**Hand-over note: flat servo motor for a robot maker**

I visited a builder of small pick-and-place robots. Their new arm folds so tightly that a normal motor hits the next link, so they need a flat AC servo motor with an absolute encoder. They want 30,000 a year, at a factory cost of about 60 euros.

**Room and mass**
- At most 70 mm behind the mounting face, inside a 60 mm square. On one side, sockets may reach 50 mm from the shaft's centre, cable plugs not counted.
- At most 0.65 kg, since the arm carries it.

**Rating**
- 100 W, 0.318 N m continuous, 0.955 N m peak, 6,000 rpm at most.
- Their amplifier gives three-phase 200 V, 0.86 A continuous and 2.8 A peak.
- 17-bit position, known at switch-on, turns included. The amplifier supplies 5 V and a serial line; a backup cell sits on their cable.
- A replacement motor must run without the fitter timing it.
- The axis is horizontal, so no holding brake.

**Interfaces, fixed by their reducer**
- 60 mm square flange, 50 h7 spigot 3 mm high, four M5 screws on a 70 mm circle, put in from the motor's side with a straight key.
- Shaft 8 h6, ending 25 mm from the mounting face, with a 3 x 3 x 14 key and an M3 thread in its end.
- Round the shaft the reducer leaves a space 44 mm across and 8 mm deep, measured from the mounting face.

**Loads and surroundings**
- 78 N across the shaft, 20 mm from the mounting face, and 49 N along it toward the motor. Bearings should last 20,000 h at 3,000 rpm.
- IP55, with reducer oil splashing at the shaft.
- Air up to 40 °C, on an aluminium plate 250 x 250 x 6 mm. Winding within class B and tested to the frame at 1,500 V.

**Design reasoning**

## What the folded arm asks

Rated power and torque give 100 / 0.318 = 314 rad/s, or 3,000 rpm. The M5 screws sit in the flange's corners, so the body must leave a straight path for their 8.5 mm heads. That limits the stator more than the 60 mm square does.

The bearing centres lie 5 and 38 mm behind the mounting face. The side load therefore puts 78 x 58 / 33 = 137 N on the front bearing and 78 x 25 / 33 = 59 N on the rear one.

## Getting the torque into 70 mm

A 54 mm stator fits between the corner channels. Its rotor is 27 mm across and 13 mm long, with a 0.4 mm air gap. Rated torque needs a shear of 0.318 / (2π x 0.0135² x 0.013) = 21 kPa at the rotor's surface; the peak needs 64 kPa.

| Choice | Taken | Alternative | Why it loses |
|---|---|---|---|
| Rotor | 27 x 13 mm, inside | 20 mm across, for less inertia | Same shear needs 13 x (27/20)² = 23.7 mm; the motor grows from 62 to 73 mm |
| | | Rotor outside the coils | Winding heat must leave through a bearing tube, not the housing wall |
| Stator | Twelve segments, wound open | One-piece ring | Slots open only 1.0 mm at the bore, too narrow for a winding nozzle |
| Encoder | Disc on the motor's shaft | Unit with its own bearings | Two 3 mm bearings and a 3 mm coupling make 71 mm |
| Housings | Cast aluminium | Milled from bar | A 60 x 60 x 38.5 block weighs 374 g, for a housing of about 105 g |
| | | Cast zinc | Adds about 0.29 kg to the three castings and breaks the mass limit |

The front bearing's boss reaches in under the coil ends, which saves length.

## Twelve teeth and one magnet

Each tooth carries 155 turns of 0.30 mm wire, 0.35 mm over its enamel. They take 155 x 0.35² = 19 mm² of the roughly 20 mm² beside the tooth. Four teeth in series make a phase, in star. I estimate 0.40 N m/A, so the line voltage induced at 6,000 rpm is 0.40 x 628 / √3 = 145 V, below the amplifier's 200 V.

The rotor has one ring magnet with eight skewed poles. The cost aim decides this: there is one part to glue, and one magnetising fixture sets pitch and skew together. At 6,000 rpm its rim runs at 8.5 m/s, so the hoop stress is about 7,500 x 8.5² = 0.5 MPa and no sleeve is needed.

## Shaft and bearings

Bending stresses the 8 mm shaft most at a 7.6 mm grinding relief. The stress there is 78 x 21.5 / 43 mm³ = 39 MPa, low for C45.

The front bearing is 10 x 22 x 6 and passes through the 27.8 mm stator bore. With a catalogue rating of about 2.7 kN it lasts (2,700/137)³ x 10⁶ / 180,000 = 42,500 h. The rear bearing, 8 x 19 x 6, also takes the thrust, so it governs.

The rear outer ring is clamped, because the encoder's gap depends on it. The front one floats on a wave washer that preloads it with 7 to 17 N. Both bearings have C3 clearance, since pressed journals and a warm rotor use up a normal one.

## Angle without extra bearings

A glass disc and a small turn-counting magnet sit on a hub at the shaft's rear end. A shim under the hub sets 0.3 mm between disc and fixed grating. A steel plate screens the encoder from the rotor's field. The zero of commutation is measured on the closed motor and stored in the encoder, so a fitter has nothing to time.

## Oil out, heat out

A lip seal sits in a turned disc bonded into the spigot. A press fit would swell the 50 h7 diameter; retaining compound does not. An O-ring seals the rear bracket, and gaskets seal the cover and both sockets. Studs under the cover set its gasket's squeeze: 1.5 mm to 1.15 mm, or 23%.

Wire at rated current carries 0.86 / 0.0707 = 12 A/mm². Three phases of about 10.7 ohm, hot, lose 3 x 0.86² x 10.7 = 24 W. The stator is bonded into the housing with heat-conducting resin, 0.05 mm thick all round, so the heat runs through the wall to the flange.

## How the pieces are made

| Pieces | Material | Process and what it asks |
|---|---|---|
| Front housing, rear bracket, encoder cover | aluminium A380 | Die-cast with draft, painted; about 0.5 mm stock on turned seats |
| Seal holder, encoder hub | aluminium 6061-T6 | Turned |
| Shaft | steel C45 | Turned, milled, hardened at the seal, ground; reliefs at shoulders |
| Rotor core | steel 11SMnPb30 | Turned |
| Stator laminations | M400-50A | Progressive die; dimples lock whole stacks |
| Slot liners | PET | Steel-rule die, creased hot |
| Tooth insulators | PBT-GF30 V0 | Moulded |
| Encoder bracket | PBT-GF30 | Moulded |
| Bearing retainer | stainless 301 | Blanked |
| Magnetic shield | steel DC01 | Blanked, zinc-plated |
| Gaskets | NBR | Steel-rule die |
| Connection and encoder boards | FR4 | Etched, routed |

Bearings, magnets, seals, optics, sockets, pins and screws are bought.

## Leads

A ring board behind the coils joins them in star. Three leads run from its plug straight through a window into the power socket. The earth lead stays under that socket's hood, on its own screw, and its contact makes first. Seven encoder leads loop over the board, so the cover lifts with its plug still in.

## Assembly and service

1. Insulate and wind the segments, close and weld the ring, solder the board on and impregnate.
2. Bond the stator into the housing; a pin holds its angle. Fit the power socket.
3. Clamp the rear bearing in the bracket, and press the finished rotor into it.
4. Lay in the wave washer, guide rotor and bracket home, and tighten four M3 screws. A second pin allows one position only.
5. Bond in the seal holder and press in the seal.
6. Build the encoder: pick the shim, centre and glue the disc on the turning shaft, shift the board until its signals are right.
7. Close the cover, store the zero and test.

For service, the encoder board lifts off without soldering, because the LED's legs plug into a socket.

## Check against the brief

- **Interfaces:** met. An M5 head has about 1.2 mm round it in the narrowest part of its channel.
- **Length 70 mm:** met, 62 mm.
- **60 mm square; sockets to 50 mm:** met; the power socket reaches 43.2 mm.
- **Space at the shaft:** met; the seal's holder is 39 mm across and its nose ends at 7 mm.
- **Mass 0.65 kg:** met on paper. The nominal is 0.5 kg; adding up the pieces gives about 0.55 kg.
- **Torque on their amplifier:** to be tested. I estimate 0.34 N m at 0.86 A and 0.99 N m at 2.8 A, a thin margin at peak.
- **100 W and 6,000 rpm:** to be tested.
- **Shaft loads:** met. With a factor of 3 for the relief's notch, 39 MPa becomes 117 MPa, under half of the roughly 250 MPa that C45 bears in rotating bending. The 49 N adds about 1 MPa, and peak torque 11 MPa of shear.
- **Bearing life 20,000 h:** met on paper. The wave washer's preload adds to the thrust on the rear bearing. At its highest, 17 N, that bearing carries 0.56 x 59 + 1.6 x (49 + 17) = 139 N and, with a catalogue rating of about 2.24 kN, lasts (2,240/139)³ x 10⁶ / 180,000 = 23,200 h. That is why the washer is only 0.2 mm thick: one of 0.25 mm, 17 mm inside, presses with up to 38 N, for about 14,000 h, though the factor 1.6 falls to about 1.5 under that thrust. Whether the front bearing runs quietly at the lowest preload, 7 N, is to be tested.
- **17 bits, turns kept:** to be tested, in resolution and accuracy, since the board interpolates the disc's tracks. The board's turn sensor, controller, memory and line driver aren't in the model yet; they must be chosen and placed first. The turn count is lost if the cable and its cell are unplugged, and the axis must then be homed again.
- **Replacement without timing:** to be tested with their amplifier.
- **IP55 and oil:** to be tested.
- **Class B:** to be tested; about 105 °C estimated. On a smaller plate or a steel bracket the motor must be derated.
- **1,500 V:** to be tested; wire and iron are 2 mm apart round the liners' ends.
- **No brake:** as asked; nothing holds the shaft without power.
- **30,000 a year, 60 euros:** not costed. Castings, stamped stacks and the single magnet serve it; setting each encoder individually works against it. Piece prices and assembly minutes at that volume must be added up before release.

One more weak spot: an outward pull stronger than the preload, which may be only 7 N, can shift the shaft by the rear bearing's end play and widen the encoder's gap. This stays open: the robot maker must say whether the reducer ever pulls. If it does, the motor needs a stronger washer and a larger rear bearing to carry it.

design.py (build123d, millimetres) builds the pieces and their assembly, and ends with product, the parts list, where each made piece names the folder of its shop programs. Its other words: bodies: what moves as one, the first standing still; joins: how the copies of a body hold; joints: a tree, each at 0 in the pose drawn; after: joints that move first; loose: taken away before the rest moves; flexible: thin and springy; cables: drawn only; order: each copy with the way it comes from, and how far; show: about six seconds of the product at work; stands: false if it is held, hung or bolted down; mounted: what a wall, door or bench holds; part_of: the larger machine; in_place: wound, tied or threaded where it sits; yearly: how many are made in a year; spec: the ratings, loads, sizes and flows of such a product; drives: what moves each axis; tools: tool points with their payload; tolerances: datums, sizes and fits that matter, by piece. Part 1 of 2:

FILE: design.py
"""Flat 100 W, 200 V AC servo motor with a 60 mm flange, a 17-bit absolute encoder and an oil seal.

The motor's own frame: z along the shaft toward its tip, z = 0 on the flange face, the sockets on +x.
"""
import math

from build123d import *


# Mounting face: 60 mm servo flange, spigot 50 h7, four M5 on a circle of 70
FLANGE, FLANGE_T, FLANGE_R = 60, 6, 4.5
MOUNT_PCD, MOUNT_HOLE = 70, 5.5
SPIGOT_D, SPIGOT_H = 50, 3

# Body: a square with a channel down each corner, through which a key reaches the mounting screws
BODY_L, HOUSING_L, BRACKET_L, GASKET_GAP = 62, 35.5, 7, 1.15
COVER_L = BODY_L - HOUSING_L - BRACKET_L - GASKET_GAP
COVER_Z = COVER_L - BODY_L
HOUSING_CHANNEL, HOUSING_LIP = 19.3, 0.6  # from the middle to the channel's walls; radius of its lips
BRACKET_HALF, BRACKET_CHANNEL = 29.6, 18.9
COVER_HALF, COVER_CHANNEL, REAR_LIP = 29.8, 19.1, 1.5
DIE_LINE, DIE_STEP = 26.5, 0.1  # the line that a die insert leaves round the housing
SCREW_R = 30.5
BODY_SCREW_ANGLE, COVER_SCREW_ANGLE = 60, 30  # the first of four, one on each side of a channel
RECESS_R, RECESS_DEPTH = 3.1, 3.7
NOTCH_R, NOTCH_DEPTH = 3.9, 5
COVER_EDGE, NOTCH_EDGE = 1, 0.4
SEAM_EDGE, SEAM_L = 0.4, 0.7  # the housing's and the cover's edges are broken at their seams
COVER_SCREW_L, SPRING_WASHER = 20, 0.8

# Casting and machining
STOCK, LEAD_IN, EDGE, CAST_FILLET = 0.5, 0.4, 0.3, 0.8
LONG_DRAFT, OUTER_DRAFT, CORE_DRAFT, ROOM_DRAFT, BOSS_DRAFT, MOULD_DRAFT = 0.5, 1, 1.2, 2, 3, 1
M3_CLEAR, M25_CLEAR, M2_CLEAR = 3.4, 2.9, 2.3
M2, M25, M3, M2_PITCH, M3_PITCH, BODY_THREAD_L = 2, 2.5, 3, 0.4, 0.5, 8.5

# Oil seal and its holder
HOLDER_D, HOLDER_SEAT, HOLDER_T, HOLDER_PLAY = 39, 0.5, 3, 0.05  # retaining compound holds and seals the disc without swelling the spigot
NOSE_D, NOSE_H, HOLDER_HOLE = 22, 7, 13
SEAL_OD, SEAL_W, SEAL_BITE = 18, 5, 0.15

# Bearings: 6900 in front, floating on a wave washer; 698 behind, clamped; both of clearance C3, since the pressed journals and the warm rotor use up a normal one
FRONT_BORE, FRONT_OD, REAR_BORE, REAR_OD, BEARING_W = 10, 22, 8, 19, 6
JOURNAL_GRIP, SEAT_PLAY = 0.005, 0.01
WAVE_OD, WAVE_ID, WAVE_T, WAVE_H, WAVE_FREE = 21.6, 17.4, 0.2, 1.2, 2  # 7 to 17 N over the gap's 1.14 to 1.67, the bearings' play included; more would wear out the rear bearing too soon
WAVE_SEAT_Z = -0.8
FRONT_BEARING_Z = WAVE_SEAT_Z - WAVE_H - BEARING_W  # its rear face
FRONT_WALL, FRONT_FILLET, FRONT_HOLE, FRONT_BOSS_D = 1.5, 1.5, 16.6, 26.4
REAR_BOSS_H, REAR_BOSS_D, REAR_HOLE, WEB_T = 0.3, 25, 16, 2.5
BEARING_PROUD = 0.2  # the outer ring stands out of its boss, so that the springy retainer always bears on it
REAR_FLOOR = REAR_BOSS_H + BEARING_PROUD - BEARING_W
REAR_BEARING_Z = REAR_FLOOR - HOUSING_L
RETAINER_D, RETAINER_T, RETAINER_SCREW_R, RETAINER_ANGLE, LOBE_R = 36, 1, 14.5, 60, 3

# Register between housing and bracket, with its O-ring
REGISTER_D, REGISTER_L, REGISTER_DEPTH, REGISTER_PLAY, BRACKET_ROOM_D = 55, 3.6, 3.9, 0.015, 50.4
ORING_BORE, ORING_CORD, GROOVE_W, GROOVE_DEPTH, GROOVE_Z = 53, 1, 1.4, 0.78, 1.6

# Two pins in the housing: one keys the stator, the other lets the bracket on in one position only
STATOR_PIN_D, STATOR_PIN_GRIP, STATOR_PIN_L, STATOR_PIN_X, STATOR_PIN_Z = 2.5, 0.015, 4, 25.9, -17
BRACKET_PIN_D, BRACKET_PIN_L, BRACKET_PIN_OUT, BRACKET_PIN_R, BRACKET_PIN_ANGLE, BRACKET_PIN_HOLE = 2, 6, 2.5, 29.6, 23, 2.2

# Stator: twelve wound segments
# It is impregnated with resin once its board is on, with the header capped; the resin is not drawn
SLOTS = 12
STATOR_D, STATOR_BORE, STATOR_PLAY, STACK_Z = 54, 27.8, 0.1, -9
SHEET, SHEETS = 0.5, 26
STACK_L = SHEET * SHEETS
TOOTH_W, YOKE_X, TIP_X, TIP_W, SLOT_R = 4.6, 23.5, 15, 6.2, 0.25
TONGUE_AT, TONGUE_R, TONGUE_PLAY = 25.45, 0.55, 0.05
WELD_GROOVE_R, WELD_GROOVE_DEPTH = 0.8, 0.4  # the seam between two segments lies below the stator's seat
KEYWAY_W, KEYWAY_X = STATOR_PIN_D + 0.1, 25.7
DIMPLES_X, DIMPLE_D, DIMPLE_H, DIMPLE_GRIP = (16.8, 21.4), 1.5, 0.25, 0.01  # they lock each sheet to the next
PEG_X, PEG_HOLE, PEG_D, PEG_L = 24.2, 1.5, 1.4, 1.5
LINER_T, LINER_R, LINER_TIP, LINER_OUT = 0.125, 0.15, 1.6, 1.9  # round its ends it is 2 from wire to iron
FLAP_PLAY, FLAP_END_R, EAR_R, EAR_OUT = 0.02, 14.2, (15.6, 23.4), 4.4
COIL_X0, COIL_X1, COIL_BUILD, TURNS, WIRE_D = 15.3, 23.3, 3.4, 155, 0.35  # 0.3 wire over its grade 2 enamel
CROWN_H, CROWN_R, FOOT_END, FOOT_WALL, CHEEK_T = 2.5, 0.55, 25.5, 0.8, 0.9
INNER_CHEEK_W, INNER_CHEEK_H, OUTER_CHEEK_W, OUTER_CHEEK_H = 7.2, 4.4, 11.4, 6.3
PIN_X, PIN_Y, PIN_D, PIN_L, PIN_DEPTH = 24.3, 3.5, 1, 5.5, 2.6
PIN_BOSS_D, PIN_BOSS_H, WIRE_NOTCH = 2.4, 4.6, 1.9
RING_OD, RING_ID, RING_T, PIN_HOLE = 52, 29.6, 0.8, 1.3
RING_Z = STACK_Z - STACK_L - OUTER_CHEEK_H
LEAD_TEETH = (1, 0, -1)  # the teeth on which U, V and W start
PHASE_HEADER, PHASE_MOUTH_X = (6.4, 10.8, 2.9), 22.6  # it faces the power socket's window
PHASE_PLUG, PHASE_PLUG_IN, PHASE_PLUG_H = (6, 9, 1.9), 4.3, 1.55

# Rotor: one ring magnet, whose eight poles are skewed to cancel cogging
POLES, SKEW, AIR_GAP = 8, 15, 0.4
ROTOR_D = STATOR_BORE - 2 * AIR_GAP
CORE_D, CORE_BORE, CORE_GRIP, BOND = 21, 12, 0.02, 0.05
CORE_RIM_D, CORE_RIM_T = 23.5, 1
CORE_L = STACK_L + CORE_RIM_T

# Shaft end: 8 h6 with a DIN 6885 key and an M3 hole
SHAFT_D, SHAFT_L, SHAFT_CHAMFER, END_THREAD_L = 8, 25, 0.5, 6
KEY_W, KEY_L, KEY_SEAT, KEY_Z = 3, 14, 1.8, 16.5
KEY_SEAT_W = KEY_W - 0.02  # the middle of P9
LOAD_Z = 20  # where the rated side load acts
JOURNAL_Z, COLLAR_D, NECK_D, STUB_D, STUB_L, CLAMP_GAP = -1.5, 13.5, 11, 6, 5, 0.3
RELIEF_W, RELIEF_DEPTH, HUB_THREAD_L = 1, 0.2, 6.5
CENTRE_D = 3.6  # 60 degree centres, on which the shaft is ground
STUB_Z = REAR_BEARING_Z + CLAMP_GAP
SHAFT_END_Z = STUB_Z - STUB_L

# Encoder
ENCODER_Z = -HOUSING_L - BRACKET_L
SHIELD_T, CARRIER_D, CARRIER_WALL, CARRIER_H = 0.5, 47.6, 1.5, 10.5
CARRIER_SCREW_R, CARRIER_BOSS_D, CARRIER_BOSS_H, CLOCK_ANGLE, CLOCK_D, CLOCK_HOLE, CLOCK_DEPTH = 18.7, 5.5, 3, 150, 2, 2.2, 1.3
PILOT_D, PILOT_BORE, PILOT_L, SHIELD_HOLE = 15.9, 13, 1.6, 16.4
POST_R, POST_ANGLES, POST_D, POST_HOLE, POST_DEPTH = 20.5, (30, 150, 270), 5, 1.8, 7.6
DOWEL_R, DOWEL_ANGLES, DOWEL_D, DOWEL_HOLE, DOWEL_BOSS_D = 21, (60, 210), 1.5, 2.1, 2.6  # the board can be shifted 0.3 each way, to bring the grating over the tracks
TRACK_R, LED_LEG_R = 12.5, 18.5
LED_D, LED_H, LED_LENS, LED_FLANGE_D, LED_FLANGE_T, LED_TAB, LED_TAB_ANGLE, LED_PITCH, LED_LEG = 4.7, 4.2, 1, 5.4, 0.5, 1, 45, 2.54, 0.45  # JEDEC TO-46
LED_SEAT_D, LED_SEAT_H, LED_LEDGE, LED_WELL_D, LED_FLOOR, LED_PLAY, LED_SLOT = 8, 4, 2.8, 4.2, 1.1, 0.3, 3.4
LED_DROP, LED_BEND, LED_RIB_W, LED_RIB_H, LED_SOCKET = 1.4, 0.7, 1.7, 7, (5, 2.5, 2.5)
HUB_D, HUB_FLANGE_D, HUB_FLANGE_T, HUB_L, HUB_PLAY = 11, 17, 2, 11, 0.012
SHIM_D, SHIM_T = 10, 0.5  # picked from 0.2 to 0.8, to set 0.3 between disc and grating
DISC_D, DISC_BORE, DISC_T, DISC_SEAT, DISC_PLAY = 30, 14, 1, 9, 0.2  # the play lets it be centred by its track, on the turning shaft, before the glue sets
HUB_PILOT_D = DISC_BORE - DISC_PLAY
TURN_OD, TURN_ID, TURN_T, TURN_PLAY = 12, 8, 3, 0.15
BOARD_D, BOARD_T, BOARD_HOLE, LED_HOLE = 47.6, 1.2, 2.8, 1.2
BOARD_Z = ENCODER_Z - SHIELD_T - CARRIER_H
ARRAY, GRATING = (6.2, 5.2, 1.2), (4, 4, 0.5)
HEADER, HEADER_X, HEADER_PITCH = (4.25, 9, 2.9), -17.5, 1
PLUG, PLUG_IN, PLUG_GRIP = (5, 8, 2.1), 3, 0.03

# Cover's inside
COVER_ROOM_D, COVER_LID, BAY_W, BAY_X, BAY_R = 50, 1.6, 15, 27.5, 1.5
POCKET_R, POCKET_D, POCKET_DEPTH, COVER_HOLE = 30, 4.2, 15, 3.9
GASKET_T, GASKET_BORE, GASKET_INSET, GASKET_LIP = 1.5, 50.2, 0.15, 1  # sheet within 0.15
STOP_R, STOP_ANGLE, STOP_D, STOP_HOLE = 28.9, 22, 2.6, 2.9  # a stud beside each screw seats on the bracket and sets the gasket's squeeze

POWER_Z, POWER_SEAT, SIGNAL_Z, SIGNAL_SEAT = -27.1, 29.4, -54.8, 29.2
WINDOW, WINDOW_DEPTH, SEAT_R, SEAT_ROOM = (13, 4), 4, 3, 1
SOCKET_BASE, SOCKET_BASE_T, SOCKET_SCREW_Y = (27, 9.6), 1.6, 11
SOCKET_THREAD_L, SOCKET_DRILLED = 2.8, 3.4  # blind, since the screws stand outside the gasket
SHROUD, SHROUD_H, SHROUD_WALL, PLUG_SEAL_T, PLUG_SEAL_GRIP = (15, 8), 7, 1, 1, 0.2
CATCH_W, CATCH_OUT, CATCH_Z, CATCH_LAND, CATCH_RAMP = 3, 0.7, 3.5, 0.4, 1.5
SOCKET_GASKET, SOCKET_GASKET_T, SOCKET_FOOT_H, SOCKET_FOOT_ROOM = (17.6, 9), 1.5, 1.2, 0.4
POWER_POLES, POWER_PITCH, POWER_PIN_D = 4, 3, 1
SIGNAL_POLES, SIGNAL_PITCH, SIGNAL_PIN_D = 7, 1.5, 0.6
CONTACT_L, EARTH_AHEAD, POWER_WIRE, SIGNAL_WIRE = 6.5, 1.5, 1.1, 0.6  # the earth contact makes first and breaks last

# The power socket is a hood over its window and over the earth screw; places are from its middle phase's contact
HOOD_AT, HOOD_ROOM, HOOD_ROOM_H, HOOD_WALL, HOOD_R = (2, 0), (20.4, 10), 5.2, 1.5, 2
HOOD_BASE, HOOD_GASKET, HOOD_SCREW_Y, POWER_WINDOW_AT = (32.6, 14), (24.4, 14), 13.9, (0, -2.8)
POWER_ROW_AT = (-POWER_PITCH / 2, 0)
EARTH_AT, EARTH_SCREW_L, EARTH_DRILLED = (9, 1.8), 5, 5.5
TAG_RING, TAG_HOLE, TAG_T, TAG_L, TAG_BARREL_D, TAG_BARREL_L = 5.5, 3.2, 0.5, 6.6, 2, 3.2

# Shipping wrap, which keeps the key and is pulled off before mounting
SLEEVE_Z, SLEEVE_L, FILM = 10.5, 15, 0.15
BAND_T, BAND_W = 0.9, 1.7
BAND_TURNS = ((12, 0), (13.6, -6), (16.4, 20), (18.7, -8), (20, 0))  # place along the shaft, lean

ON = (Align.CENTER, Align.CENTER, Align.MIN)
UNDER = (Align.CENTER, Align.CENTER, Align.MAX)
FAR = 45  # beyond the corners of any piece
MOUNT_XY = MOUNT_PCD / 2 * math.cos(math.radians(45))


def polar(r, angle):
    return r * math.cos(math.radians(angle)), r * math.sin(math.radians(angle))


def ring_of(r, count, first=0):
    return [polar(r, first + 360 / count * k) for k in range(count)]


def slope(length, angle):
    return length * math.tan(math.radians(angle))


BODY_SCREWS = ring_of(SCREW_R, 4, BODY_SCREW_ANGLE)
COVER_SCREWS = ring_of(SCREW_R, 4, COVER_SCREW_ANGLE)
STOPS = ring_of(STOP_R, 4, STOP_ANGLE)
MOUNT_HOLES = ring_of(MOUNT_PCD / 2, 4, 45)
RETAINER_SCREWS = ring_of(RETAINER_SCREW_R, 3, RETAINER_ANGLE)
CARRIER_SCREWS = ring_of(CARRIER_SCREW_R, 3)
POSTS = [polar(POST_R, a) for a in POST_ANGLES]
DOWELS = [polar(DOWEL_R, a) for a in DOWEL_ANGLES]
CLOCK_PEG = polar(CARRIER_SCREW_R, CLOCK_ANGLE)
BRACKET_PIN = polar(BRACKET_PIN_R, BRACKET_PIN_ANGLE)
LED_LEGS = [(side * LED_PITCH / 2, LED_LEG_R) for side in (-1, 1)]
TOOTH_PITCH = 360 / SLOTS
TEETH = [TOOTH_PITCH * k for k in range(SLOTS)]
PIN_R, PIN_ANGLE = math.hypot(PIN_X, PIN_Y), math.degrees(math.atan2(PIN_Y, PIN_X))
LEAD_ANGLES = [TOOTH_PITCH * k - PIN_ANGLE for k in LEAD_TEETH]
# A socket's seat: its middle, its size, its screws and the middle of its window
POWER_FACE = (HOOD_AT, [side + SEAT_ROOM for side in HOOD_BASE], [(HOOD_AT[0] + side * HOOD_SCREW_Y, 0) for side in (-1, 1)], POWER_WINDOW_AT)
SIGNAL_FACE = ((0, 0), [side + SEAT_ROOM for side in SOCKET_BASE], [(side * SOCKET_SCREW_Y, 0) for side in (-1, 1)], (0, 0))


def turned(points):
    """The half section through (radius, z) points that a revolve turns about z."""
    with BuildSketch(Plane.XZ) as section:
        Polygon(*points, align=None)
    return section.sketch


def body_section(z, half, channel, lip):
    """The body's outline; each channel's root is centred on a mounting hole."""
    with BuildSketch(Plane.XY.offset(z)) as section:
        Rectangle(2 * half, 2 * half)
        with GridLocations(2 * channel + FLANGE / 2, 2 * channel + FLANGE / 2, 2, 2):
            RectangleRounded(FLANGE / 2, FLANGE / 2, MOUNT_XY - channel, mode=Mode.SUBTRACT)
        fillet([v for v in section.vertices() if max(abs(v.X), abs(v.Y)) > half - 0.01], lip)
    return section.sketch


def screw_notches(z, screws, radius):
    """A notch round each screw, open toward the side and the channel next to it."""
    reach = 10
    with BuildSketch(Plane.XY.offset(z)) as notches:
        with Locations([(x + math.copysign(reach - radius, x), y + math.copysign(reach - radius, y)) for x, y in screws]):
            RectangleRounded(2 * reach, 2 * reach, radius)
    return notches.sketch


def socket_plane(seat, z):
    """A socket's seat on the +x side: its x runs across the body, its z points outward."""
    return Plane((seat, 0, z), x_dir=(0, 1, 0), z_dir=(1, 0, 0))


def socket_cuts(plane, middle, size, screws, window):
    """The milled seat of a socket, the window for its leads and its two M2 holes."""
    with BuildPart() as cuts:
        with BuildSketch(plane):
            with Locations(middle):
                RectangleRounded(*size, SEAT_R)
        extrude(amount=1)
        with BuildSketch(plane):
            with Locations(window):
                SlotOverall(*WINDOW)
        extrude(amount=-WINDOW_DEPTH)
        with Locations([plane.location * Pos(*at) * Rot(180, 0, 0) for at in screws]):
            add(tapped(M2, M2_PITCH, SOCKET_THREAD_L, SOCKET_DRILLED))
    return cuts.part


def drilled_depth(pitch, thread):
    return thread + 3 * pitch


def tapped(d, pitch, thread, drilled=None):
    """A blind tapped hole from z = 0 upward, with the drill's point."""
    drill, deep = (d - pitch) / 2, drilled or drilled_depth(pitch, thread)
    with BuildPart() as hole:
        revolve(turned([(0, 0), (d / 2, 0), (d / 2, thread), (drill, thread), (drill, deep), (0, deep + slope(drill, 20))]), Axis.Z)
    return hole.part


def drilled_hole(d, depth):
    """A blind hole from z = 0 upward, with the drill's point."""
    with BuildPart() as hole:
        revolve(turned([(0, 0), (d / 2, 0), (d / 2, depth), (0, depth + slope(d / 2, 20))]), Axis.Z)
    return hole.part


def edges_at(part, z, within=FAR):
    """The edges that lie level at z, no further from the axis than within."""
    level = part.edges().filter_by_position(Axis.Z, z - 0.001, z + 0.001)
    return level.filter_by(lambda e: e.bounding_box().size.Z < 0.001 and math.hypot((e @ 0.5).X, (e @ 0.5).Y) < within)


# ---------------------------------------------------------------- housings

HOUSING_FRONT = [(SPIGOT_D / 2, 0), (SPIGOT_D / 2, SPIGOT_H - LEAD_IN), (SPIGOT_D / 2 - LEAD_IN, SPIGOT_H)]
HOUSING_RECESS = [(HOLDER_D / 2 + LEAD_IN, SPIGOT_H), (HOLDER_D / 2, SPIGOT_H - LEAD_IN), (HOLDER_D / 2, HOLDER_SEAT), (FRONT_HOLE / 2, HOLDER_SEAT)]
FRONT_SEAT_R, STATOR_SEAT_R = (FRONT_OD + SEAT_PLAY) / 2, (STATOR_D + STATOR_PLAY) / 2
HOUSING_POCKET = [(FRONT_SEAT_R + LEAD_IN, FRONT_BEARING_Z), (FRONT_SEAT_R, FRONT_BEARING_Z + LEAD_IN), (FRONT_SEAT_R, WAVE_SEAT_Z), (FRONT_HOLE / 2, WAVE_SEAT_Z)]
HOUSING_BORE = [(REGISTER_D / 2 + LEAD_IN, -HOUSING_L), (REGISTER_D / 2, -HOUSING_L + 2 * LEAD_IN), (REGISTER_D / 2, -HOUSING_L + REGISTER_DEPTH),
                (STATOR_SEAT_R, -HOUSING_L + REGISTER_DEPTH + LEAD_IN), (STATOR_SEAT_R, STACK_Z)]


def housing_casting():
    """Parted at the back of the flange."""
    rear = -HOUSING_L - STOCK
    shrunk = slope(DIE_LINE - FLANGE_T, LONG_DRAFT) + DIE_STEP
    seam_z = SEAM_L - HOUSING_L
    at_seam = shrunk + slope(-seam_z - DIE_LINE, LONG_DRAFT)
    at_rear = at_seam + SEAM_EDGE * (SEAM_L + STOCK) / SEAM_L
    with BuildPart() as casting:
        with BuildSketch(Plane.XY.offset(-FLANGE_T)):
            RectangleRounded(FLANGE, FLANGE, FLANGE_R)
        extrude(amount=FLANGE_T + STOCK, taper=OUTER_DRAFT)
        extrude(body_section(-FLANGE_T, FLANGE / 2, HOUSING_CHANNEL, HOUSING_LIP), amount=FLANGE_T - DIE_LINE, taper=LONG_DRAFT)
        extrude(body_section(-DIE_LINE, FLANGE / 2 - shrunk, HOUSING_CHANNEL - shrunk, HOUSING_LIP - shrunk), amount=seam_z + DIE_LINE, taper=LONG_DRAFT)
        loft([body_section(z, FLANGE / 2 - inset, HOUSING_CHANNEL - inset, HOUSING_LIP - at_seam) for z, inset in ((seam_z, at_seam), (rear, at_rear))], ruled=True)
        with BuildSketch(Plane.XY.offset(STOCK)):
            Circle(SPIGOT_D / 2 + STOCK)
        extrude(amount=SPIGOT_H, taper=BOSS_DRAFT)
        with BuildSketch(Plane.XY.offset(SPIGOT_H + STOCK)):
            Circle(HOLDER_D / 2 - STOCK)
        extrude(amount=HOLDER_SEAT - SPIGOT_H, taper=BOSS_DRAFT, mode=Mode.SUBTRACT)
        with BuildSketch(Plane.XY.offset(rear)):
            Circle(STATOR_D / 2 - STOCK / 2)
        extrude(amount=-rear - FRONT_WALL, taper=CORE_DRAFT, mode=Mode.SUBTRACT)
        with BuildSketch(Plane.XY.offset(FRONT_BEARING_Z)):
            Circle(FRONT_BOSS_D / 2)
        extrude(amount=-FRONT_BEARING_Z - FRONT_WALL, taper=-BOSS_DRAFT)
        fillet(edges_at(casting, -FRONT_WALL), FRONT_FILLET)
        with BuildSketch(Plane.XY.offset(FRONT_BEARING_Z)):
            Circle(FRONT_OD / 2 - STOCK)
        extrude(amount=WAVE_SEAT_Z - STOCK - FRONT_BEARING_Z, taper=ROOM_DRAFT, mode=Mode.SUBTRACT)
        with BuildSketch(Plane.XY.offset(WAVE_SEAT_Z - STOCK)):
            Circle(FRONT_HOLE / 2 - STOCK)
        extrude(amount=SPIGOT_H, taper=BOSS_DRAFT, mode=Mode.SUBTRACT)
        for z, within in ((STOCK, FLANGE / 2 - 2), (HOLDER_SEAT + STOCK, FAR), (WAVE_SEAT_Z - STOCK, FAR)):
            fillet(edges_at(casting, z, within).sort_by(SortBy.RADIUS)[-1], STOCK)
    return casting.part


STATOR_PIN_HOLE, BRACKET_PIN_IN = STATOR_PIN_D - STATOR_PIN_GRIP, BRACKET_PIN_L - BRACKET_PIN_OUT


def make_front_housing():
    inside, seat = STATOR_D / 2 - 2, socket_plane(POWER_SEAT, POWER_Z)
    with BuildPart() as housing:
        add(housing_casting())
        revolve(turned([(FAR, NOSE_H), (FAR, 0), *HOUSING_FRONT, *HOUSING_RECESS, *HOUSING_POCKET[::-1], (inside / 2, STACK_Z), (inside, STACK_Z),
                        *HOUSING_BORE[::-1], (FAR, -HOUSING_L), (FAR, -BODY_L), (0, -BODY_L), (0, NOSE_H)]), Axis.Z, mode=Mode.SUBTRACT)
        with Locations((0, 0, STACK_Z)):  # relief, so that the stator seats on its shoulder
            Cylinder(STATOR_SEAT_R + RELIEF_DEPTH, RELIEF_W, align=UNDER, mode=Mode.SUBTRACT)
        with Locations(MOUNT_HOLES):
            Cylinder(MOUNT_HOLE / 2, FLANGE_T, align=UNDER, mode=Mode.SUBTRACT)
        with Locations([(x, y, -HOUSING_L) for x, y in BODY_SCREWS]):
            add(tapped(M3, M3_PITCH, BODY_THREAD_L), mode=Mode.SUBTRACT)
        with Locations((*BRACKET_PIN, -HOUSING_L)):
            add(drilled_hole(BRACKET_PIN_D, BRACKET_PIN_IN), mode=Mode.SUBTRACT)
        with Locations(socket_plane(STATOR_PIN_X, STATOR_PIN_Z)):
            Cylinder(STATOR_PIN_HOLE / 2, 2 * STATOR_PIN_L, align=ON, mode=Mode.SUBTRACT)
        add(socket_cuts(seat, *POWER_FACE), mode=Mode.SUBTRACT)
        with Locations(seat.location * Pos(*EARTH_AT)):
            Cylinder(M3 / 2, EARTH_DRILLED, align=UNDER, mode=Mode.SUBTRACT)
    return housing.part


REGISTER_R, REAR_SEAT_R = (REGISTER_D - REGISTER_PLAY) / 2, (REAR_OD + SEAT_PLAY) / 2
GROOVE_R = REGISTER_D / 2 - GROOVE_DEPTH
BRACKET_REGISTER = [(REGISTER_R - LEAD_IN, REGISTER_L), (REGISTER_R, REGISTER_L - LEAD_IN), (REGISTER_R, 0)]
BRACKET_POCKET = [(REAR_SEAT_R + LEAD_IN, REAR_BOSS_H), (REAR_SEAT_R, REAR_BOSS_H - LEAD_IN), (REAR_SEAT_R, REAR_FLOOR),
                  (REAR_HOLE / 2, REAR_FLOOR), (REAR_HOLE / 2, -BRACKET_L)]
BOSS_FACE_R = BRACKET_ROOM_D / 2 - 0.7


def bracket_casting():
    """Parted at the joint face; z = 0 on that face when machined."""
    web, top = WEB_T - BRACKET_L, REGISTER_L + STOCK
    with BuildPart() as casting:
        extrude(body_section(STOCK, BRACKET_HALF, BRACKET_CHANNEL, REAR_LIP), amount=-BRACKET_L - 2 * STOCK, taper=OUTER_DRAFT)
        extrude(screw_notches(RECESS_DEPTH - BRACKET_L, BODY_SCREWS, RECESS_R), amount=-BRACKET_L, taper=-BOSS_DRAFT, mode=Mode.SUBTRACT)
        with BuildSketch(Plane.XY.offset(STOCK)):
            Circle(REGISTER_D / 2 + STOCK)
        extrude(amount=REGISTER_L, taper=BOSS_DRAFT)
        fillet(edges_at(casting, STOCK, REGISTER_D / 2 + 2 * STOCK), STOCK)
        with BuildSketch(Plane.XY.offset(top)):
            Circle(BRACKET_ROOM_D / 2)
        extrude(amount=web - top, taper=BOSS_DRAFT, mode=Mode.SUBTRACT)
        with BuildSketch(Plane.XY.offset(REAR_BOSS_H + STOCK)) as boss:
            Circle(REAR_BOSS_D / 2)
            with PolarLocations(RETAINER_SCREW_R - LOBE_R, 3, RETAINER_ANGLE):
                SlotCenterToCenter(2 * LOBE_R, 2 * LOBE_R)
            fillet([v for v in boss.vertices() if abs(math.hypot(v.X, v.Y) - REAR_BOSS_D / 2) < 0.01 and abs(v.Y) > 0.01], 2 * CAST_FILLET)
        extrude(amount=web - REAR_BOSS_H - STOCK, taper=-BOSS_DRAFT)
        with BuildSketch(Plane.XY.offset(web + CARRIER_BOSS_H)):
            with Locations(CARRIER_SCREWS):
                Circle(CARRIER_BOSS_D / 2)
        extrude(amount=-CARRIER_BOSS_H, taper=-BOSS_DRAFT)
        fillet(edges_at(casting, web, BRACKET_ROOM_D / 2), CAST_FILLET)
        with BuildSketch(Plane.XY.offset(REAR_BOSS_H + STOCK)):
            Circle(REAR_OD / 2 - STOCK)
        extrude(amount=REAR_FLOOR - REAR_BOSS_H, taper=ROOM_DRAFT, mode=Mode.SUBTRACT)
        with BuildSketch(Plane.XY.offset(REAR_FLOOR + STOCK)):
            Circle(REAR_HOLE / 2 - STOCK)
        extrude(amount=-BRACKET_L, taper=BOSS_DRAFT, mode=Mode.SUBTRACT)
    return casting.part


def make_rear_bracket():
    groove = [(REGISTER_R, GROOVE_Z + GROOVE_W / 2), (GROOVE_R, GROOVE_Z + GROOVE_W / 2), (GROOVE_R, GROOVE_Z - GROOVE_W / 2), (REGISTER_R, GROOVE_Z - GROOVE_W / 2)]
    with BuildPart() as bracket:
        add(bracket_casting())
        revolve(turned([(FAR, BRACKET_L), (FAR, 0), BRACKET_REGISTER[2], *groove[::-1], *BRACKET_REGISTER[1::-1], (BOSS_FACE_R, REGISTER_L), (BOSS_FACE_R, REAR_BOSS_H), *BRACKET_POCKET,
                        (FAR, -BRACKET_L), (FAR, -2 * BRACKET_L), (0, -2 * BRACKET_L), (0, BRACKET_L)]), Axis.Z, mode=Mode.SUBTRACT)
        with BuildSketch(Plane.XY.offset(-BRACKET_L)):
            for places, d in ((BODY_SCREWS, M3_CLEAR), (COVER_SCREWS, M3), ([*RETAINER_SCREWS, *CARRIER_SCREWS], M25)):
                with Locations(places):
                    Circle(d / 2)
        extrude(amount=BRACKET_L + REAR_BOSS_H, mode=Mode.SUBTRACT)
        with Locations((*CLOCK_PEG, -BRACKET_L)):
            add(drilled_hole(CLOCK_HOLE, CLOCK_DEPTH), mode=Mode.SUBTRACT)
        with Locations(Pos(*BRACKET_PIN) * Rot(180, 0, 0)):
            add(drilled_hole(BRACKET_PIN_HOLE, BRACKET_PIN_OUT + STOCK), mode=Mode.SUBTRACT)
    return bracket.part


def cover_casting():
    """Its mouth is at z = 0; it is parted just behind, so that mouth and studs are formed by one half of the die."""
    with BuildPart() as casting:
        extrude(body_section(0, COVER_HALF, COVER_CHANNEL, REAR_LIP), amount=-COVER_L, taper=OUTER_DRAFT)
        fillet(edges_at(casting, -COVER_L), COVER_EDGE)
        fillet(edges_at(casting, 0), SEAM_EDGE)
        extrude(screw_notches(NOTCH_DEPTH - COVER_L, COVER_SCREWS, NOTCH_R), amount=-2 * NOTCH_DEPTH, taper=-ROOM_DRAFT, mode=Mode.SUBTRACT)
        walls = casting.faces(Select.LAST).filter_by(lambda f: abs(f.normal_at().Z + math.sin(math.radians(ROOM_DRAFT))) < 0.001).edges()
        fillet(edges_at(casting, NOTCH_DEPTH - COVER_L).filter_by(lambda e: not any(e.is_same(w) for w in walls)), NOTCH_EDGE)
        with BuildSketch() as room:
            Circle(COVER_ROOM_D / 2)
            Rectangle(2 * BAY_X, BAY_W)
            Rectangle(BAY_W, 2 * BAY_X)
            fillet([v for v in room.vertices() if max(abs(v.X), abs(v.Y)) > BAY_X - 0.01], BAY_R)
            fillet([v for v in room.vertices() if abs(min(abs(v.X), abs(v.Y)) - BAY_W / 2) < 0.01 and math.hypot(v.X, v.Y) < COVER_ROOM_D / 2 + 0.01], BAY_R)
        extrude(amount=COVER_LID - COVER_L, taper=ROOM_DRAFT, mode=Mode.SUBTRACT)
        fillet(edges_at(casting, COVER_LID - COVER_L), CAST_FILLET)
        with BuildSketch():  # cored pockets keep the corners' walls even
            with PolarLocations(POCKET_R, 4, BODY_SCREW_ANGLE):
                Circle(POCKET_D / 2)
        extrude(amount=-POCKET_DEPTH, taper=ROOM_DRAFT, mode=Mode.SUBTRACT)
        with BuildSketch():
            with Locations(COVER_SCREWS):
                Circle(COVER_HOLE / 2)
        extrude(amount=NOTCH_DEPTH - COVER_L, taper=CORE_DRAFT, mode=Mode.SUBTRACT)
        with BuildSketch():
            with Locations(STOPS):
                Circle(STOP_D / 2)
        extrude(amount=GASKET_GAP, taper=BOSS_DRAFT)
    return casting.part


def make_encoder_cover():
    with BuildPart() as cover:
        add(cover_casting())
        add(socket_cuts(socket_plane(SIGNAL_SEAT, SIGNAL_Z - COVER_Z), *SIGNAL_FACE), mode=Mode.SUBTRACT)
    return cover.part


def make_cover_gasket():
    with BuildPart() as gasket:
        with BuildSketch():
            add(body_section(0, COVER_HALF - GASKET_INSET, COVER_CHANNEL - GASKET_INSET, GASKET_LIP))
            Circle(GASKET_BORE / 2, mode=Mode.SUBTRACT)
            with Locations(COVER_SCREWS):
                Circle(M3_CLEAR / 2, mode=Mode.SUBTRACT)
            with Locations(STOPS):
                Circle(STOP_HOLE / 2, mode=Mode.SUBTRACT)
        extrude(amount=GASKET_T)
    return gasket.part


HOLDER_R, HOLDER_H = (HOLDER_D - HOLDER_PLAY) / 2, NOSE_H - HOLDER_SEAT
HOLDER_OUTSIDE = [(NOSE_D / 2 - LEAD_IN, HOLDER_H), (NOSE_D / 2, HOLDER_H - LEAD_IN), (NOSE_D / 2, HOLDER_T), (HOLDER_R - LEAD_IN, HOLDER_T), (HOLDER_R, HOLDER_T - LEAD_IN),
                  (HOLDER_R, LEAD_IN), (HOLDER_R - LEAD_IN, 0)]
HOLDER_INSIDE = [(SEAL_OD / 2 + LEAD_IN / 2, HOLDER_H), (SEAL_OD / 2, HOLDER_H - LEAD_IN), (SEAL_OD / 2, HOLDER_H - SEAL_W), (HOLDER_HOLE / 2, HOLDER_H - SEAL_W), (HOLDER_HOLE / 2, 0)]


def make_seal_holder():
    with BuildPart() as holder:
        revolve(turned([*HOLDER_OUTSIDE, *HOLDER_INSIDE[::-1]]), Axis.Z)
    return holder.part


def make_bearing_retainer():
    # Its screws dish it down onto the boss; it is drawn flat
    with BuildPart() as retainer:
        with BuildSketch():
            Circle(RETAINER_D / 2)
            Circle(REAR_HOLE / 2, mode=Mode.SUBTRACT)
            with Locations(RETAINER_SCREWS):
                Circle(M25_CLEAR / 2, mode=Mode.SUBTRACT)
        extrude(amount=RETAINER_T)
    return retainer.part


# ---------------------------------------------------------------- stator; a segment's tooth points along x

def make_stator_lamination():
    """The die's last station presses each sheet onto the dimples of the one before, so that whole stacks leave it."""
    # The first sheet of a stack has holes in place of its dimples; it is drawn like the others
    half, flare = TOOTH_PITCH / 2, (TIP_W - TOOTH_W) / 2
    side = [(STATOR_BORE / 2 - 1, TIP_W / 2), (TIP_X - flare, TIP_W / 2), (TIP_X, TOOTH_W / 2), (YOKE_X, TOOTH_W / 2), (YOKE_X, slope(YOKE_X, half)), polar(STATOR_D, half)]
    with BuildPart() as lamination:
        with BuildSketch() as outline:
            Polygon(*[(x, -y) for x, y in side], *side[::-1], align=None)
            fillet([v for v in outline.vertices() if abs(abs(v.Y) - TOOTH_W / 2) < 0.01], SLOT_R)
            Circle(STATOR_D / 2, mode=Mode.INTERSECT)
            Circle(STATOR_BORE / 2, mode=Mode.SUBTRACT)
            with Locations(polar(TONGUE_AT, half)):
                Circle(TONGUE_R)
            with Locations(polar(TONGUE_AT, -half)):
                Circle(TONGUE_R + TONGUE_PLAY, mode=Mode.SUBTRACT)
            with Locations([polar(STATOR_D / 2 - WELD_GROOVE_DEPTH + WELD_GROOVE_R, a) for a in (-half, half)]):
                Circle(WELD_GROOVE_R, mode=Mode.SUBTRACT)
            with Locations((KEYWAY_X, 0)):
                RectangleRounded(2 * KEYWAY_W, KEYWAY_W, SLOT_R, align=(Align.MIN, Align.CENTER), mode=Mode.SUBTRACT)
            with Locations((PEG_X, 0)):
                Circle(PEG_HOLE / 2, mode=Mode.SUBTRACT)
        extrude(amount=SHEET)
        with Locations([(x, 0) for x in DIMPLES_X]):
            Cylinder(DIMPLE_D / 2, SHEET + DIMPLE_H, align=ON)
            Cylinder((DIMPLE_D - DIMPLE_GRIP) / 2, DIMPLE_H, align=ON, mode=Mode.SUBTRACT)
    return lamination.part


def beside_slot(x, off):
    """The y at x of a line that runs so far short of the slot's middle."""
    return slope(x, TOOTH_PITCH / 2) - off / math.cos(math.radians(TOOTH_PITCH / 2))


FLAP = Rot(0, 0, TOOTH_PITCH / 2)  # its x runs outward along the slot's middle


def make_slot_liner():
    """Film round one side of a coil: along the tooth's tip, its flank and the yoke, and back as a flap that parts the phases.
    The flap is folded down after winding; its ears reach on between the end turns. z = 0 at the middle of the stack."""
    flank, lean, inside = TOOTH_W / 2, slope(LINER_T, 22.5), YOKE_X - LINER_T
    tip = Vector(TIP_X, flank) + Vector(*polar(LINER_TIP, 135))
    ends = [tuple((FLAP * Pos(FLAP_END_R, -off)).position)[:2] for off in (FLAP_PLAY, FLAP_PLAY + LINER_T)]
    outer = [(TIP_X, flank), (YOKE_X, flank), (YOKE_X, beside_slot(YOKE_X, FLAP_PLAY))]
    inner = [(inside, beside_slot(inside, FLAP_PLAY + LINER_T)), (inside, flank + LINER_T), (TIP_X + lean, flank + LINER_T)]
    with BuildPart() as liner:
        with BuildSketch() as section:
            Polygon(tuple(tip)[:2], *outer, *ends, *inner, tuple(tip + Vector(*polar(LINER_T, 45)))[:2], align=None)
            for corners, radius in ((outer, LINER_R + LINER_T), (inner, LINER_R)):
                fillet([v for v in section.vertices() if any(math.dist((v.X, v.Y), at) < 0.001 for at in corners)], radius)
        extrude(amount=STACK_L / 2 + LINER_OUT, both=True)
        with Locations(FLAP * Pos(EAR_R[0], -FLAP_PLAY)):
            Box(EAR_R[1] - EAR_R[0], LINER_T, STACK_L + 2 * EAR_OUT, align=(Align.MIN, Align.MAX, Align.CENTER))
    return liner.part


COIL_IN = TOOTH_W / 2 + LINER_T
FROM_X = (Align.MIN, Align.CENTER)


def make_tooth_insulator():
    """Closes an end of the stack, z = 0, located by its peg. The liners lap its foot, and the wire runs from them onto its rounded crown."""
    start = COIL_X0 - CHEEK_T
    with BuildPart() as insulator:
        with BuildSketch() as foot:
            with Locations((start, 0)):
                Rectangle(YOKE_X - start, TOOTH_W, align=FROM_X)
            with Locations((YOKE_X, 0)):
                Rectangle(FOOT_END - YOKE_X, OUTER_CHEEK_W, align=FROM_X)
            chamfer(foot.vertices().group_by(Axis.X)[-1], CHEEK_T)
        extrude(amount=LINER_OUT)
        with Locations((COIL_X0 - EDGE, 0, LINER_OUT)):
            Box(COIL_X1 - COIL_X0 + 2 * EDGE, 2 * COIL_IN, CROWN_H - LINER_OUT, align=(*FROM_X, Align.MIN))
        fillet(edges_at(insulator, CROWN_H).filter_by(Axis.X), CROWN_R)
        with BuildSketch(Plane.XY.offset(LINER_OUT)):
            with Locations((PIN_X, -PIN_Y), (PIN_X, PIN_Y)):
                Circle(PIN_BOSS_D / 2)
            with Locations((COIL_X1 + EDGE, 0)):
                Rectangle(CHEEK_T, OUTER_CHEEK_W, align=(Align.MAX, Align.CENTER), mode=Mode.SUBTRACT)
        extrude(amount=PIN_BOSS_H - LINER_OUT, taper=MOULD_DRAFT)
        for x, wide, high in ((start, INNER_CHEEK_W, INNER_CHEEK_H), (COIL_X1, OUTER_CHEEK_W, OUTER_CHEEK_H)):
            with BuildSketch(Plane.XY.offset(LINER_OUT)):
                with Locations((x, 0)):
                    Rectangle(CHEEK_T, wide, align=FROM_X)
            extrude(amount=high - LINER_OUT, taper=LONG_DRAFT)
        with Locations((PIN_X, -PIN_Y, PIN_BOSS_H), (PIN_X, PIN_Y, PIN_BOSS_H)):
            Box(2 * PIN_BOSS_D, WIRE_NOTCH, OUTER_CHEEK_H, align=ON, mode=Mode.SUBTRACT)
            Cylinder(PIN_D / 2, PIN_DEPTH, align=UNDER, mode=Mode.SUBTRACT)
        with BuildSketch():  # cored from below, over the dimples
            with Locations((COIL_X0, 0)):
                RectangleRounded(COIL_X1 - EDGE - COIL_X0, TOOTH_W - 2 * FOOT_WALL, CROWN_R, align=FROM_X)
        extrude(amount=CROWN_H - FOOT_WALL, taper=MOULD_DRAFT, mode=Mode.SUBTRACT)
        with Locations((PEG_X, 0)):
            Cylinder(PEG_D / 2, PEG_L, align=UNDER)
    return insulator.part


def make_stator_coil():
    """Wound in layers on the insulated tooth; both ends are wrapped round the pins. z = 0 at the middle of the stack."""
    # The turns are drawn as one solid that fills their room
    end, wrap_z, wrap = STACK_L / 2 + CROWN_H, -STACK_L / 2 - PIN_BOSS_H, 3 * WIRE_D
    room = lambda x: beside_slot(x, 2 * FLAP_PLAY + LINER_T) - COIL_IN
    full_x = COIL_X0 + (COIL_BUILD - room(COIL_X0)) / slope(1, TOOTH_PITCH / 2)
    with BuildPart() as coil:
        for x, build in ((COIL_X0, room(COIL_X0)), (full_x, COIL_BUILD), (COIL_X1, COIL_BUILD)):
            with BuildSketch(Plane.YZ.offset(x)):
                RectangleRounded(2 * (COIL_IN + build), 2 * (end + build), CROWN_R + build)
        loft(ruled=True)
        with BuildSketch(Plane.YZ):
            RectangleRounded(2 * COIL_IN, 2 * end, CROWN_R)
        extrude(amount=STATOR_D, mode=Mode.SUBTRACT)
        with Locations([(PIN_X, side * PIN_Y, wrap_z) for side in (-1, 1)]):
            with Locations((0, 0, -WIRE_D)):
                Box(PIN_X - COIL_X1 + WIRE_D, WIRE_D, WIRE_D, align=(Align.MAX, Align.CENTER, Align.CENTER))
            Cylinder(PIN_D / 2 + WIRE_D, wrap, align=UNDER)
            Cylinder(PIN_D / 2, wrap, align=UNDER, mode=Mode.SUBTRACT)
    return coil.part


def make_terminal_pin():
    # Its knurl, which bites into the insulator, is not drawn
    with BuildPart() as pin:
        Cylinder(PIN_D / 2, PIN_L, align=ON)
        chamfer(pin.edges().filter_by(GeomType.CIRCLE), 0.2)
    return pin.part


def from_behind(places):
    """Boards and the encoder bracket face the rear, so their y runs the other way."""
    return [(x, -y) for x, y in places]


PINS = [polar(PIN_R, tooth + side * PIN_ANGLE) for tooth in TEETH for side in (-1, 1)]


def make_connection_board():
    with BuildPart() as board:
        with BuildSketch():
            Circle(RING_OD / 2)
            Circle(RING_ID / 2, mode=Mode.SUBTRACT)
            with Locations(from_behind(PINS)):
                Circle(PIN_HOLE / 2, mode=Mode.SUBTRACT)
        extrude(amount=RING_T)
    return board.part


def keyed_nose(wide, high):
    """A plug's section, keyed by two cut corners; its mouth lies at x = 0 and it goes in toward +x."""
    with BuildSketch(Plane.YZ) as nose:
        Rectangle(wide, high)
        chamfer(nose.vertices().group_by(Axis.Y)[0], 0.5)
    return nose.sketch


def make_phase_header():
    with BuildPart() as header:
        with Locations((0, 0, -PHASE_PLUG_H)):
            Box(*PHASE_HEADER, align=(*FROM_X, Align.MIN))
        extrude(keyed_nose(*PHASE_PLUG[1:]), amount=PHASE_PLUG_IN, mode=Mode.SUBTRACT)
    return header.part


def make_phase_plug():
    """Flat enough to pass the power socket's window."""
    with BuildPart() as plug:
        extrude(keyed_nose(PHASE_PLUG[1] + PLUG_GRIP, PHASE_PLUG[2]), amount=PHASE_PLUG_IN)
        Box(PHASE_PLUG[0] - PHASE_PLUG_IN, PHASE_PLUG[1] + 1, PHASE_PLUG[2], align=(Align.MAX, Align.CENTER, Align.CENTER))
    return plug.part


def make_stator_pin():
    """ISO 2338; pressed in flush with the outside."""
    with BuildPart() as pin:
        Cylinder(STATOR_PIN_D / 2, STATOR_PIN_L, align=ON)
        chamfer(pin.edges().filter_by(GeomType.CIRCLE), STATOR_PIN_D / 10)
    return pin.part


def make_bracket_pin():
    """ISO 8752, as its hole closes it; driven to the hole's floor."""
    with BuildPart() as pin:
        Cylinder(BRACKET_PIN_D / 2, BRACKET_PIN_L, align=ON)
        chamfer(pin.edges().filter_by(GeomType.CIRCLE), BRACKET_PIN_D / 10)
        Hole(0.3 * BRACKET_PIN_D)
        Box(BRACKET_PIN_D, BRACKET_PIN_D / 10, BRACKET_PIN_L, align=(*FROM_X, Align.MIN), mode=Mode.SUBTRACT)
    return pin.part


# ---------------------------------------------------------------- rotor

# The shaft's steps from its tip: diameter, the z at which it ends, and whether it is ground
SHAFT_STEPS = [(SHAFT_D, JOURNAL_Z, True), (FRONT_BORE + JOURNAL_GRIP, FRONT_BEARING_Z, True), (COLLAR_D, STACK_Z, False), (CORE_BORE + CORE_GRIP, STACK_Z - CORE_L, True),
               (NECK_D, REAR_BEARING_Z + BEARING_W, False), (REAR_BORE + JOURNAL_GRIP, STUB_Z, True), (STUB_D - HUB_PLAY, SHAFT_END_Z, True)]
# Grinding reliefs at the shoulders: diameter of the seat, and the relief's end toward the encoder
RELIEFS = [(SHAFT_D, JOURNAL_Z), (FRONT_BORE, FRONT_BEARING_Z), (CORE_BORE, STACK_Z - RELIEF_W), (REAR_BORE, REAR_BEARING_Z + BEARING_W - RELIEF_W), (STUB_D, STUB_Z - RELIEF_W)]


def shaft_outline(stock=0):
    """(radius, z) from the tip to the encoder's end, with a lead-in at each step; stock is left on the ground steps."""
    steps = [(d / 2 + stock * ground, z, EDGE + stock * ground) for d, z, ground in SHAFT_STEPS]
    points = [(SHAFT_D / 2 - SHAFT_CHAMFER, SHAFT_L), (steps[0][0], SHAFT_L - SHAFT_CHAMFER - stock)]
    for (r, z, edge), (after, _, next_edge) in zip(steps, [*steps[1:], (0, 0, 0)]):
        if after > r:
            points += [(r, z), (after - next_edge, z), (after, z - next_edge)]
        else:
            points += [(r, z + edge), (r - edge, z)] + [(after, z)] * (after > 0)
    return points


def make_shaft():
    with BuildPart() as shaft:
        revolve(turned([(0, SHAFT_L), *shaft_outline(), (0, SHAFT_END_Z)]), Axis.Z)
        for d, z in RELIEFS:
            revolve(turned([(d / 2 - RELIEF_DEPTH, z), (COLLAR_D, z), (COLLAR_D, z + RELIEF_W), (d / 2 - RELIEF_DEPTH, z + RELIEF_W)]), Axis.Z, mode=Mode.SUBTRACT)
        with BuildSketch(Plane((0, SHAFT_D / 2 - KEY_SEAT, KEY_Z), x_dir=(0, 0, 1), z_dir=(0, 1, 0))):
            SlotOverall(KEY_L, KEY_SEAT_W)
        extrude(amount=KEY_W, mode=Mode.SUBTRACT)
        for plane, thread in ((Plane((0, 0, SHAFT_L), z_dir=(0, 0, -1)), END_THREAD_L), (Plane.XY.offset(SHAFT_END_Z), HUB_THREAD_L)):
            with Locations(plane):
                add(tapped(M3, M3_PITCH, thread), mode=Mode.SUBTRACT)
                Cone(CENTRE_D / 2, 0, slope(CENTRE_D / 2, 60), align=ON, mode=Mode.SUBTRACT)
    return shaft.part


def make_parallel_key():
    with BuildPart() as key:
        with BuildSketch():
            SlotOverall(KEY_L, KEY_W)
        extrude(amount=KEY_W)
        chamfer(key.edges().group_by(Axis.Z)[0] + key.edges().group_by(Axis.Z)[-1], 0.2)
    return key.part


CORE_OUTSIDE = [(CORE_D / 2 - LEAD_IN, CORE_L), (CORE_D / 2, CORE_L - LEAD_IN), (CORE_D / 2, CORE_RIM_T), (CORE_RIM_D / 2, CORE_RIM_T), (CORE_RIM_D / 2, EDGE), (CORE_RIM_D / 2 - EDGE, 0)]
CORE_INSIDE = [(CORE_BORE / 2 + EDGE, CORE_L), (CORE_BORE / 2, CORE_L - EDGE), (CORE_BORE / 2, EDGE), (CORE_BORE / 2 + EDGE, 0)]


def make_rotor_core():
    """The magnet is centred on it and stops on its rim."""
    # The rotor is balanced to G2.5 by spot-drilling this piece's ends; the spots are not drawn
    with BuildPart() as core:
        revolve(turned([*CORE_OUTSIDE, *CORE_INSIDE[::-1]]), Axis.Z)
    return core.part


def make_rotor_magnet():
    """Sintered, and glued on unmagnetised; one fixture then magnetises all poles, and so sets their pitch and skew."""
    with BuildPart() as magnet:
        Cylinder(ROTOR_D / 2, STACK_L, align=ON)
        Hole(CORE_D / 2 + BOND)
        chamfer(magnet.edges().filter_by(GeomType.CIRCLE), EDGE)
    return magnet.part


def bearing_ring(bore, outside, inner):
    # The balls are drawn as one ring on the inner race, and cage and shields are left out
    land, ball, gap = (bore + 0.32 * (outside - bore)) / 2, BEARING_W / 6, 0.25
    with BuildPart() as ring:
        Cylinder(land if inner else outside / 2, BEARING_W, align=ON)
        Hole(bore / 2 if inner else land + gap)
        chamfer(ring.edges().filter_by(GeomType.CIRCLE).group_by(SortBy.RADIUS)[0 if inner else -1], EDGE)
        with Locations((0, 0, BEARING_W / 2)):
            Torus(land - gap, ball if inner else ball + 0.02, mode=Mode.ADD if inner else Mode.SUBTRACT)
    return ring.part


def make_front_bearing_inner_ring():
    return bearing_ring(FRONT_BORE, FRONT_OD, True)


def make_front_bearing_outer_ring():
    return bearing_ring(FRONT_BORE, FRONT_OD, False)


def make_rear_bearing_inner_ring():
    return bearing_ring(REAR_BORE, REAR_OD, True)


def make_rear_bearing_outer_ring():
    return bearing_ring(REAR_BORE, REAR_OD, False)

def make_wave_washer():
    """At its free height."""
    wave = (WAVE_FREE - WAVE_T) / 2
    rims = [Edge.make_spline([(*polar(d / 2, a), wave + wave * math.cos(math.radians(3 * a))) for a in range(0, 360, 10)], periodic=True) for d in (WAVE_ID, WAVE_OD)]
    with BuildPart() as washer:
        extrude(Face.make_surface_from_curves(*rims), amount=WAVE_T, dir=(0, 0, 1))
    return washer.part


def make_oil_seal():
    """The sprung lip faces outward, toward the gearbox's oil."""
    r, room = SHAFT_D / 2, (SEAL_OD - SHAFT_D) / 2
    case = [(0.93, 0), (1, 0.1), (1, 0.9), (0.93, 1), (0.76, 1), (0.72, 0.95), (0.72, 0.28)]
    lip = [(0.3, 0.28), (0.25, 0.42), (0.3, 0.56), (0.3, 0.76), (0.36, 0.8), (0.36, 0.88), (0.3, 0.95), (0.23, 0.95), (-SEAL_BITE / SEAL_W, 0.72), (0.2, 0.28), (0.22, 0)]
    with BuildPart() as seal:
        revolve(turned([*[(r + a * room, b * SEAL_W) for a, b in case], *[(r + a * SEAL_W, b * SEAL_W) for a, b in lip]]), Axis.Z)
        with Locations((0, 0, 0.66 * SEAL_W)):
            Torus(r + 0.34 * SEAL_W, 0.07 * SEAL_W)
    return seal.part


def make_o_ring():
    """Stretched into its groove."""
    with BuildPart() as ring:
        Torus(GROOVE_R + GROOVE_DEPTH / 2, ORING_CORD / 2)
    return ring.part


# ---------------------------------------------------------------- encoder; these pieces' z points to the rear, but the array's and the grating's to the front

def make_magnetic_shield():
    with BuildPart() as shield:
        with BuildSketch():
            Circle(CARRIER_D / 2)
            Circle(SHIELD_HOLE / 2, mode=Mode.SUBTRACT)
            with Locations(from_behind(CARRIER_SCREWS)):
                Circle(M25_CLEAR / 2, mode=Mode.SUBTRACT)
            with Locations(from_behind([CLOCK_PEG])):
                Circle(CLOCK_HOLE / 2, mode=Mode.SUBTRACT)
        extrude(amount=SHIELD_T)
    return shield.part


def make_encoder_bracket():
    """A cup that keeps dust off the disc, seats the LED and carries the board."""
    rise = CARRIER_H - CARRIER_WALL
    room_r = CARRIER_D / 2 - slope(CARRIER_H, MOULD_DRAFT) - CARRIER_WALL
    with BuildPart() as bracket:
        with BuildSketch():
            Circle(CARRIER_D / 2)
        extrude(amount=CARRIER_H, taper=MOULD_DRAFT)
        with BuildSketch(Plane.XY.offset(CARRIER_H)):
            Circle(room_r)
        extrude(amount=-rise, taper=MOULD_DRAFT, mode=Mode.SUBTRACT)
        fillet(edges_at(bracket, CARRIER_WALL), CARRIER_WALL / 3)
        for r, angles, d in ((POST_R, POST_ANGLES, POST_D), (DOWEL_R, DOWEL_ANGLES, DOWEL_BOSS_D)):
            with BuildSketch(Plane.XY.offset(CARRIER_H)):
                with Locations([Location(polar((r + room_r) / 2, -a), -a) for a in angles]):
                    Rectangle(room_r - r + EDGE, d)
                with Locations([polar(r, -a) for a in angles]):
                    Circle(d / 2)
            extrude(amount=-rise, taper=-MOULD_DRAFT)
        with BuildSketch(Plane.XY.offset(CARRIER_H)):
            with Locations(from_behind(POSTS)):
                Circle(POST_HOLE / 2)
        extrude(amount=-POST_DEPTH, taper=LONG_DRAFT, mode=Mode.SUBTRACT)
        with Locations([(x, y, CARRIER_H) for x, y in from_behind(DOWELS)]):
            Cylinder(DOWEL_D / 2, BOARD_T, align=ON)
        with Locations((0, -TRACK_R, CARRIER_WALL)):
            Cylinder(LED_SEAT_D / 2, LED_SEAT_H - CARRIER_WALL, align=ON)
        with BuildSketch(Plane.XY.offset(LED_LEDGE)):  # the LED's flange lies on a ledge, and its tab in a notch
            with Locations(Location((0, -TRACK_R), LED_TAB_ANGLE)):
                Circle((LED_FLANGE_D + LED_PLAY) / 2)
                Rectangle(LED_SEAT_D, LED_TAB + LED_PLAY, align=FROM_X)
        extrude(amount=LED_SEAT_H, mode=Mode.SUBTRACT)
        with BuildSketch(Plane.XY.offset(LED_FLOOR)):  # its legs leave through a well and a channel below
            with Locations((0, -TRACK_R)):
                Circle(LED_WELL_D / 2)
                Rectangle(LED_SLOT, LED_LEG_R - TRACK_R + LED_BEND, align=(Align.CENTER, Align.MAX))
        extrude(amount=LED_SEAT_H, mode=Mode.SUBTRACT)
        with BuildSketch(Plane.XY.offset(LED_RIB_H)):  # a rib between the legs holds them under their socket
            with Locations((0, LED_BEND - LED_LEG_R)):
                Rectangle(LED_RIB_W, room_r + EDGE - LED_LEG_R + LED_BEND, align=(Align.CENTER, Align.MAX))
        extrude(amount=LED_FLOOR - LED_RIB_H, taper=-MOULD_DRAFT)
        Cylinder(PILOT_D / 2, PILOT_L, align=UNDER)
        with Locations(from_behind([CLOCK_PEG])):
            Cylinder(CLOCK_D / 2, PILOT_L, align=UNDER)
        chamfer(edges_at(bracket, -PILOT_L), EDGE)
        Cylinder(PILOT_BORE / 2, 2 * CARRIER_H, mode=Mode.SUBTRACT)
        with Locations(from_behind(CARRIER_SCREWS)):
            Cylinder(M25_CLEAR / 2, CARRIER_WALL, align=ON, mode=Mode.SUBTRACT)
    return bracket.part


def make_encoder_led():
    """z = 0 under its flange. Its legs come formed: down from the base, out past the disc, and up through the board into their socket."""
    reach, high = LED_LEG_R - TRACK_R, CARRIER_H - LED_LEDGE + BOARD_T + LED_SOCKET[2] - 0.5
    with BuildPart() as led:
        Cylinder(LED_D / 2, LED_H, align=ON)
        fillet(led.edges().sort_by(Axis.Z)[-1], LED_LENS)
        Cylinder(LED_FLANGE_D / 2, LED_FLANGE_T, align=ON)
        Box(LED_FLANGE_D / 2 + LED_TAB, LED_TAB, LED_FLANGE_T / 2, rotation=(0, 0, LED_TAB_ANGLE), align=(*FROM_X, Align.MIN))
        for x in (-LED_PITCH / 2, LED_PITCH / 2):
            with BuildLine() as leg:
                FilletPolyline((x, 0, 0), (x, 0, -LED_DROP), (x, -reach, -LED_DROP), (x, -reach, high), radius=LED_BEND)
            with BuildSketch():
                with Locations((x, 0)):
                    Circle(LED_LEG / 2)
            sweep(path=leg.line)
    return led.part


def make_led_socket():
    """On top of the board; the legs enter its funnels from below, so that the board lifts off without an iron."""
    # Its sprung contacts are drawn as holes of the legs' size
    with BuildPart() as socket:
        Box(*LED_SOCKET, align=ON)
        with GridLocations(LED_PITCH, 0, 2, 1):
            Cylinder(LED_LEG / 2, LED_SOCKET[2], align=ON, mode=Mode.SUBTRACT)
            Cone(LED_HOLE / 2, 0, LED_HOLE, align=ON, mode=Mode.SUBTRACT)
    return socket.part


HUB_SEAT = HUB_L - TURN_T
HUB_OUTSIDE = [(HUB_D / 2 - EDGE, 0), (HUB_D / 2, EDGE), (HUB_D / 2, DISC_SEAT - HUB_FLANGE_T), (HUB_FLANGE_D / 2, DISC_SEAT - HUB_FLANGE_T), (HUB_FLANGE_D / 2, DISC_SEAT),
               (HUB_PILOT_D / 2, DISC_SEAT), (HUB_PILOT_D / 2, HUB_L - EDGE), (HUB_PILOT_D / 2 - EDGE, HUB_L)]
HUB_BORE = [(STUB_D / 2 + LEAD_IN, 0), (STUB_D / 2, LEAD_IN), (STUB_D / 2, STUB_L), (M3_CLEAR / 2, STUB_L)]
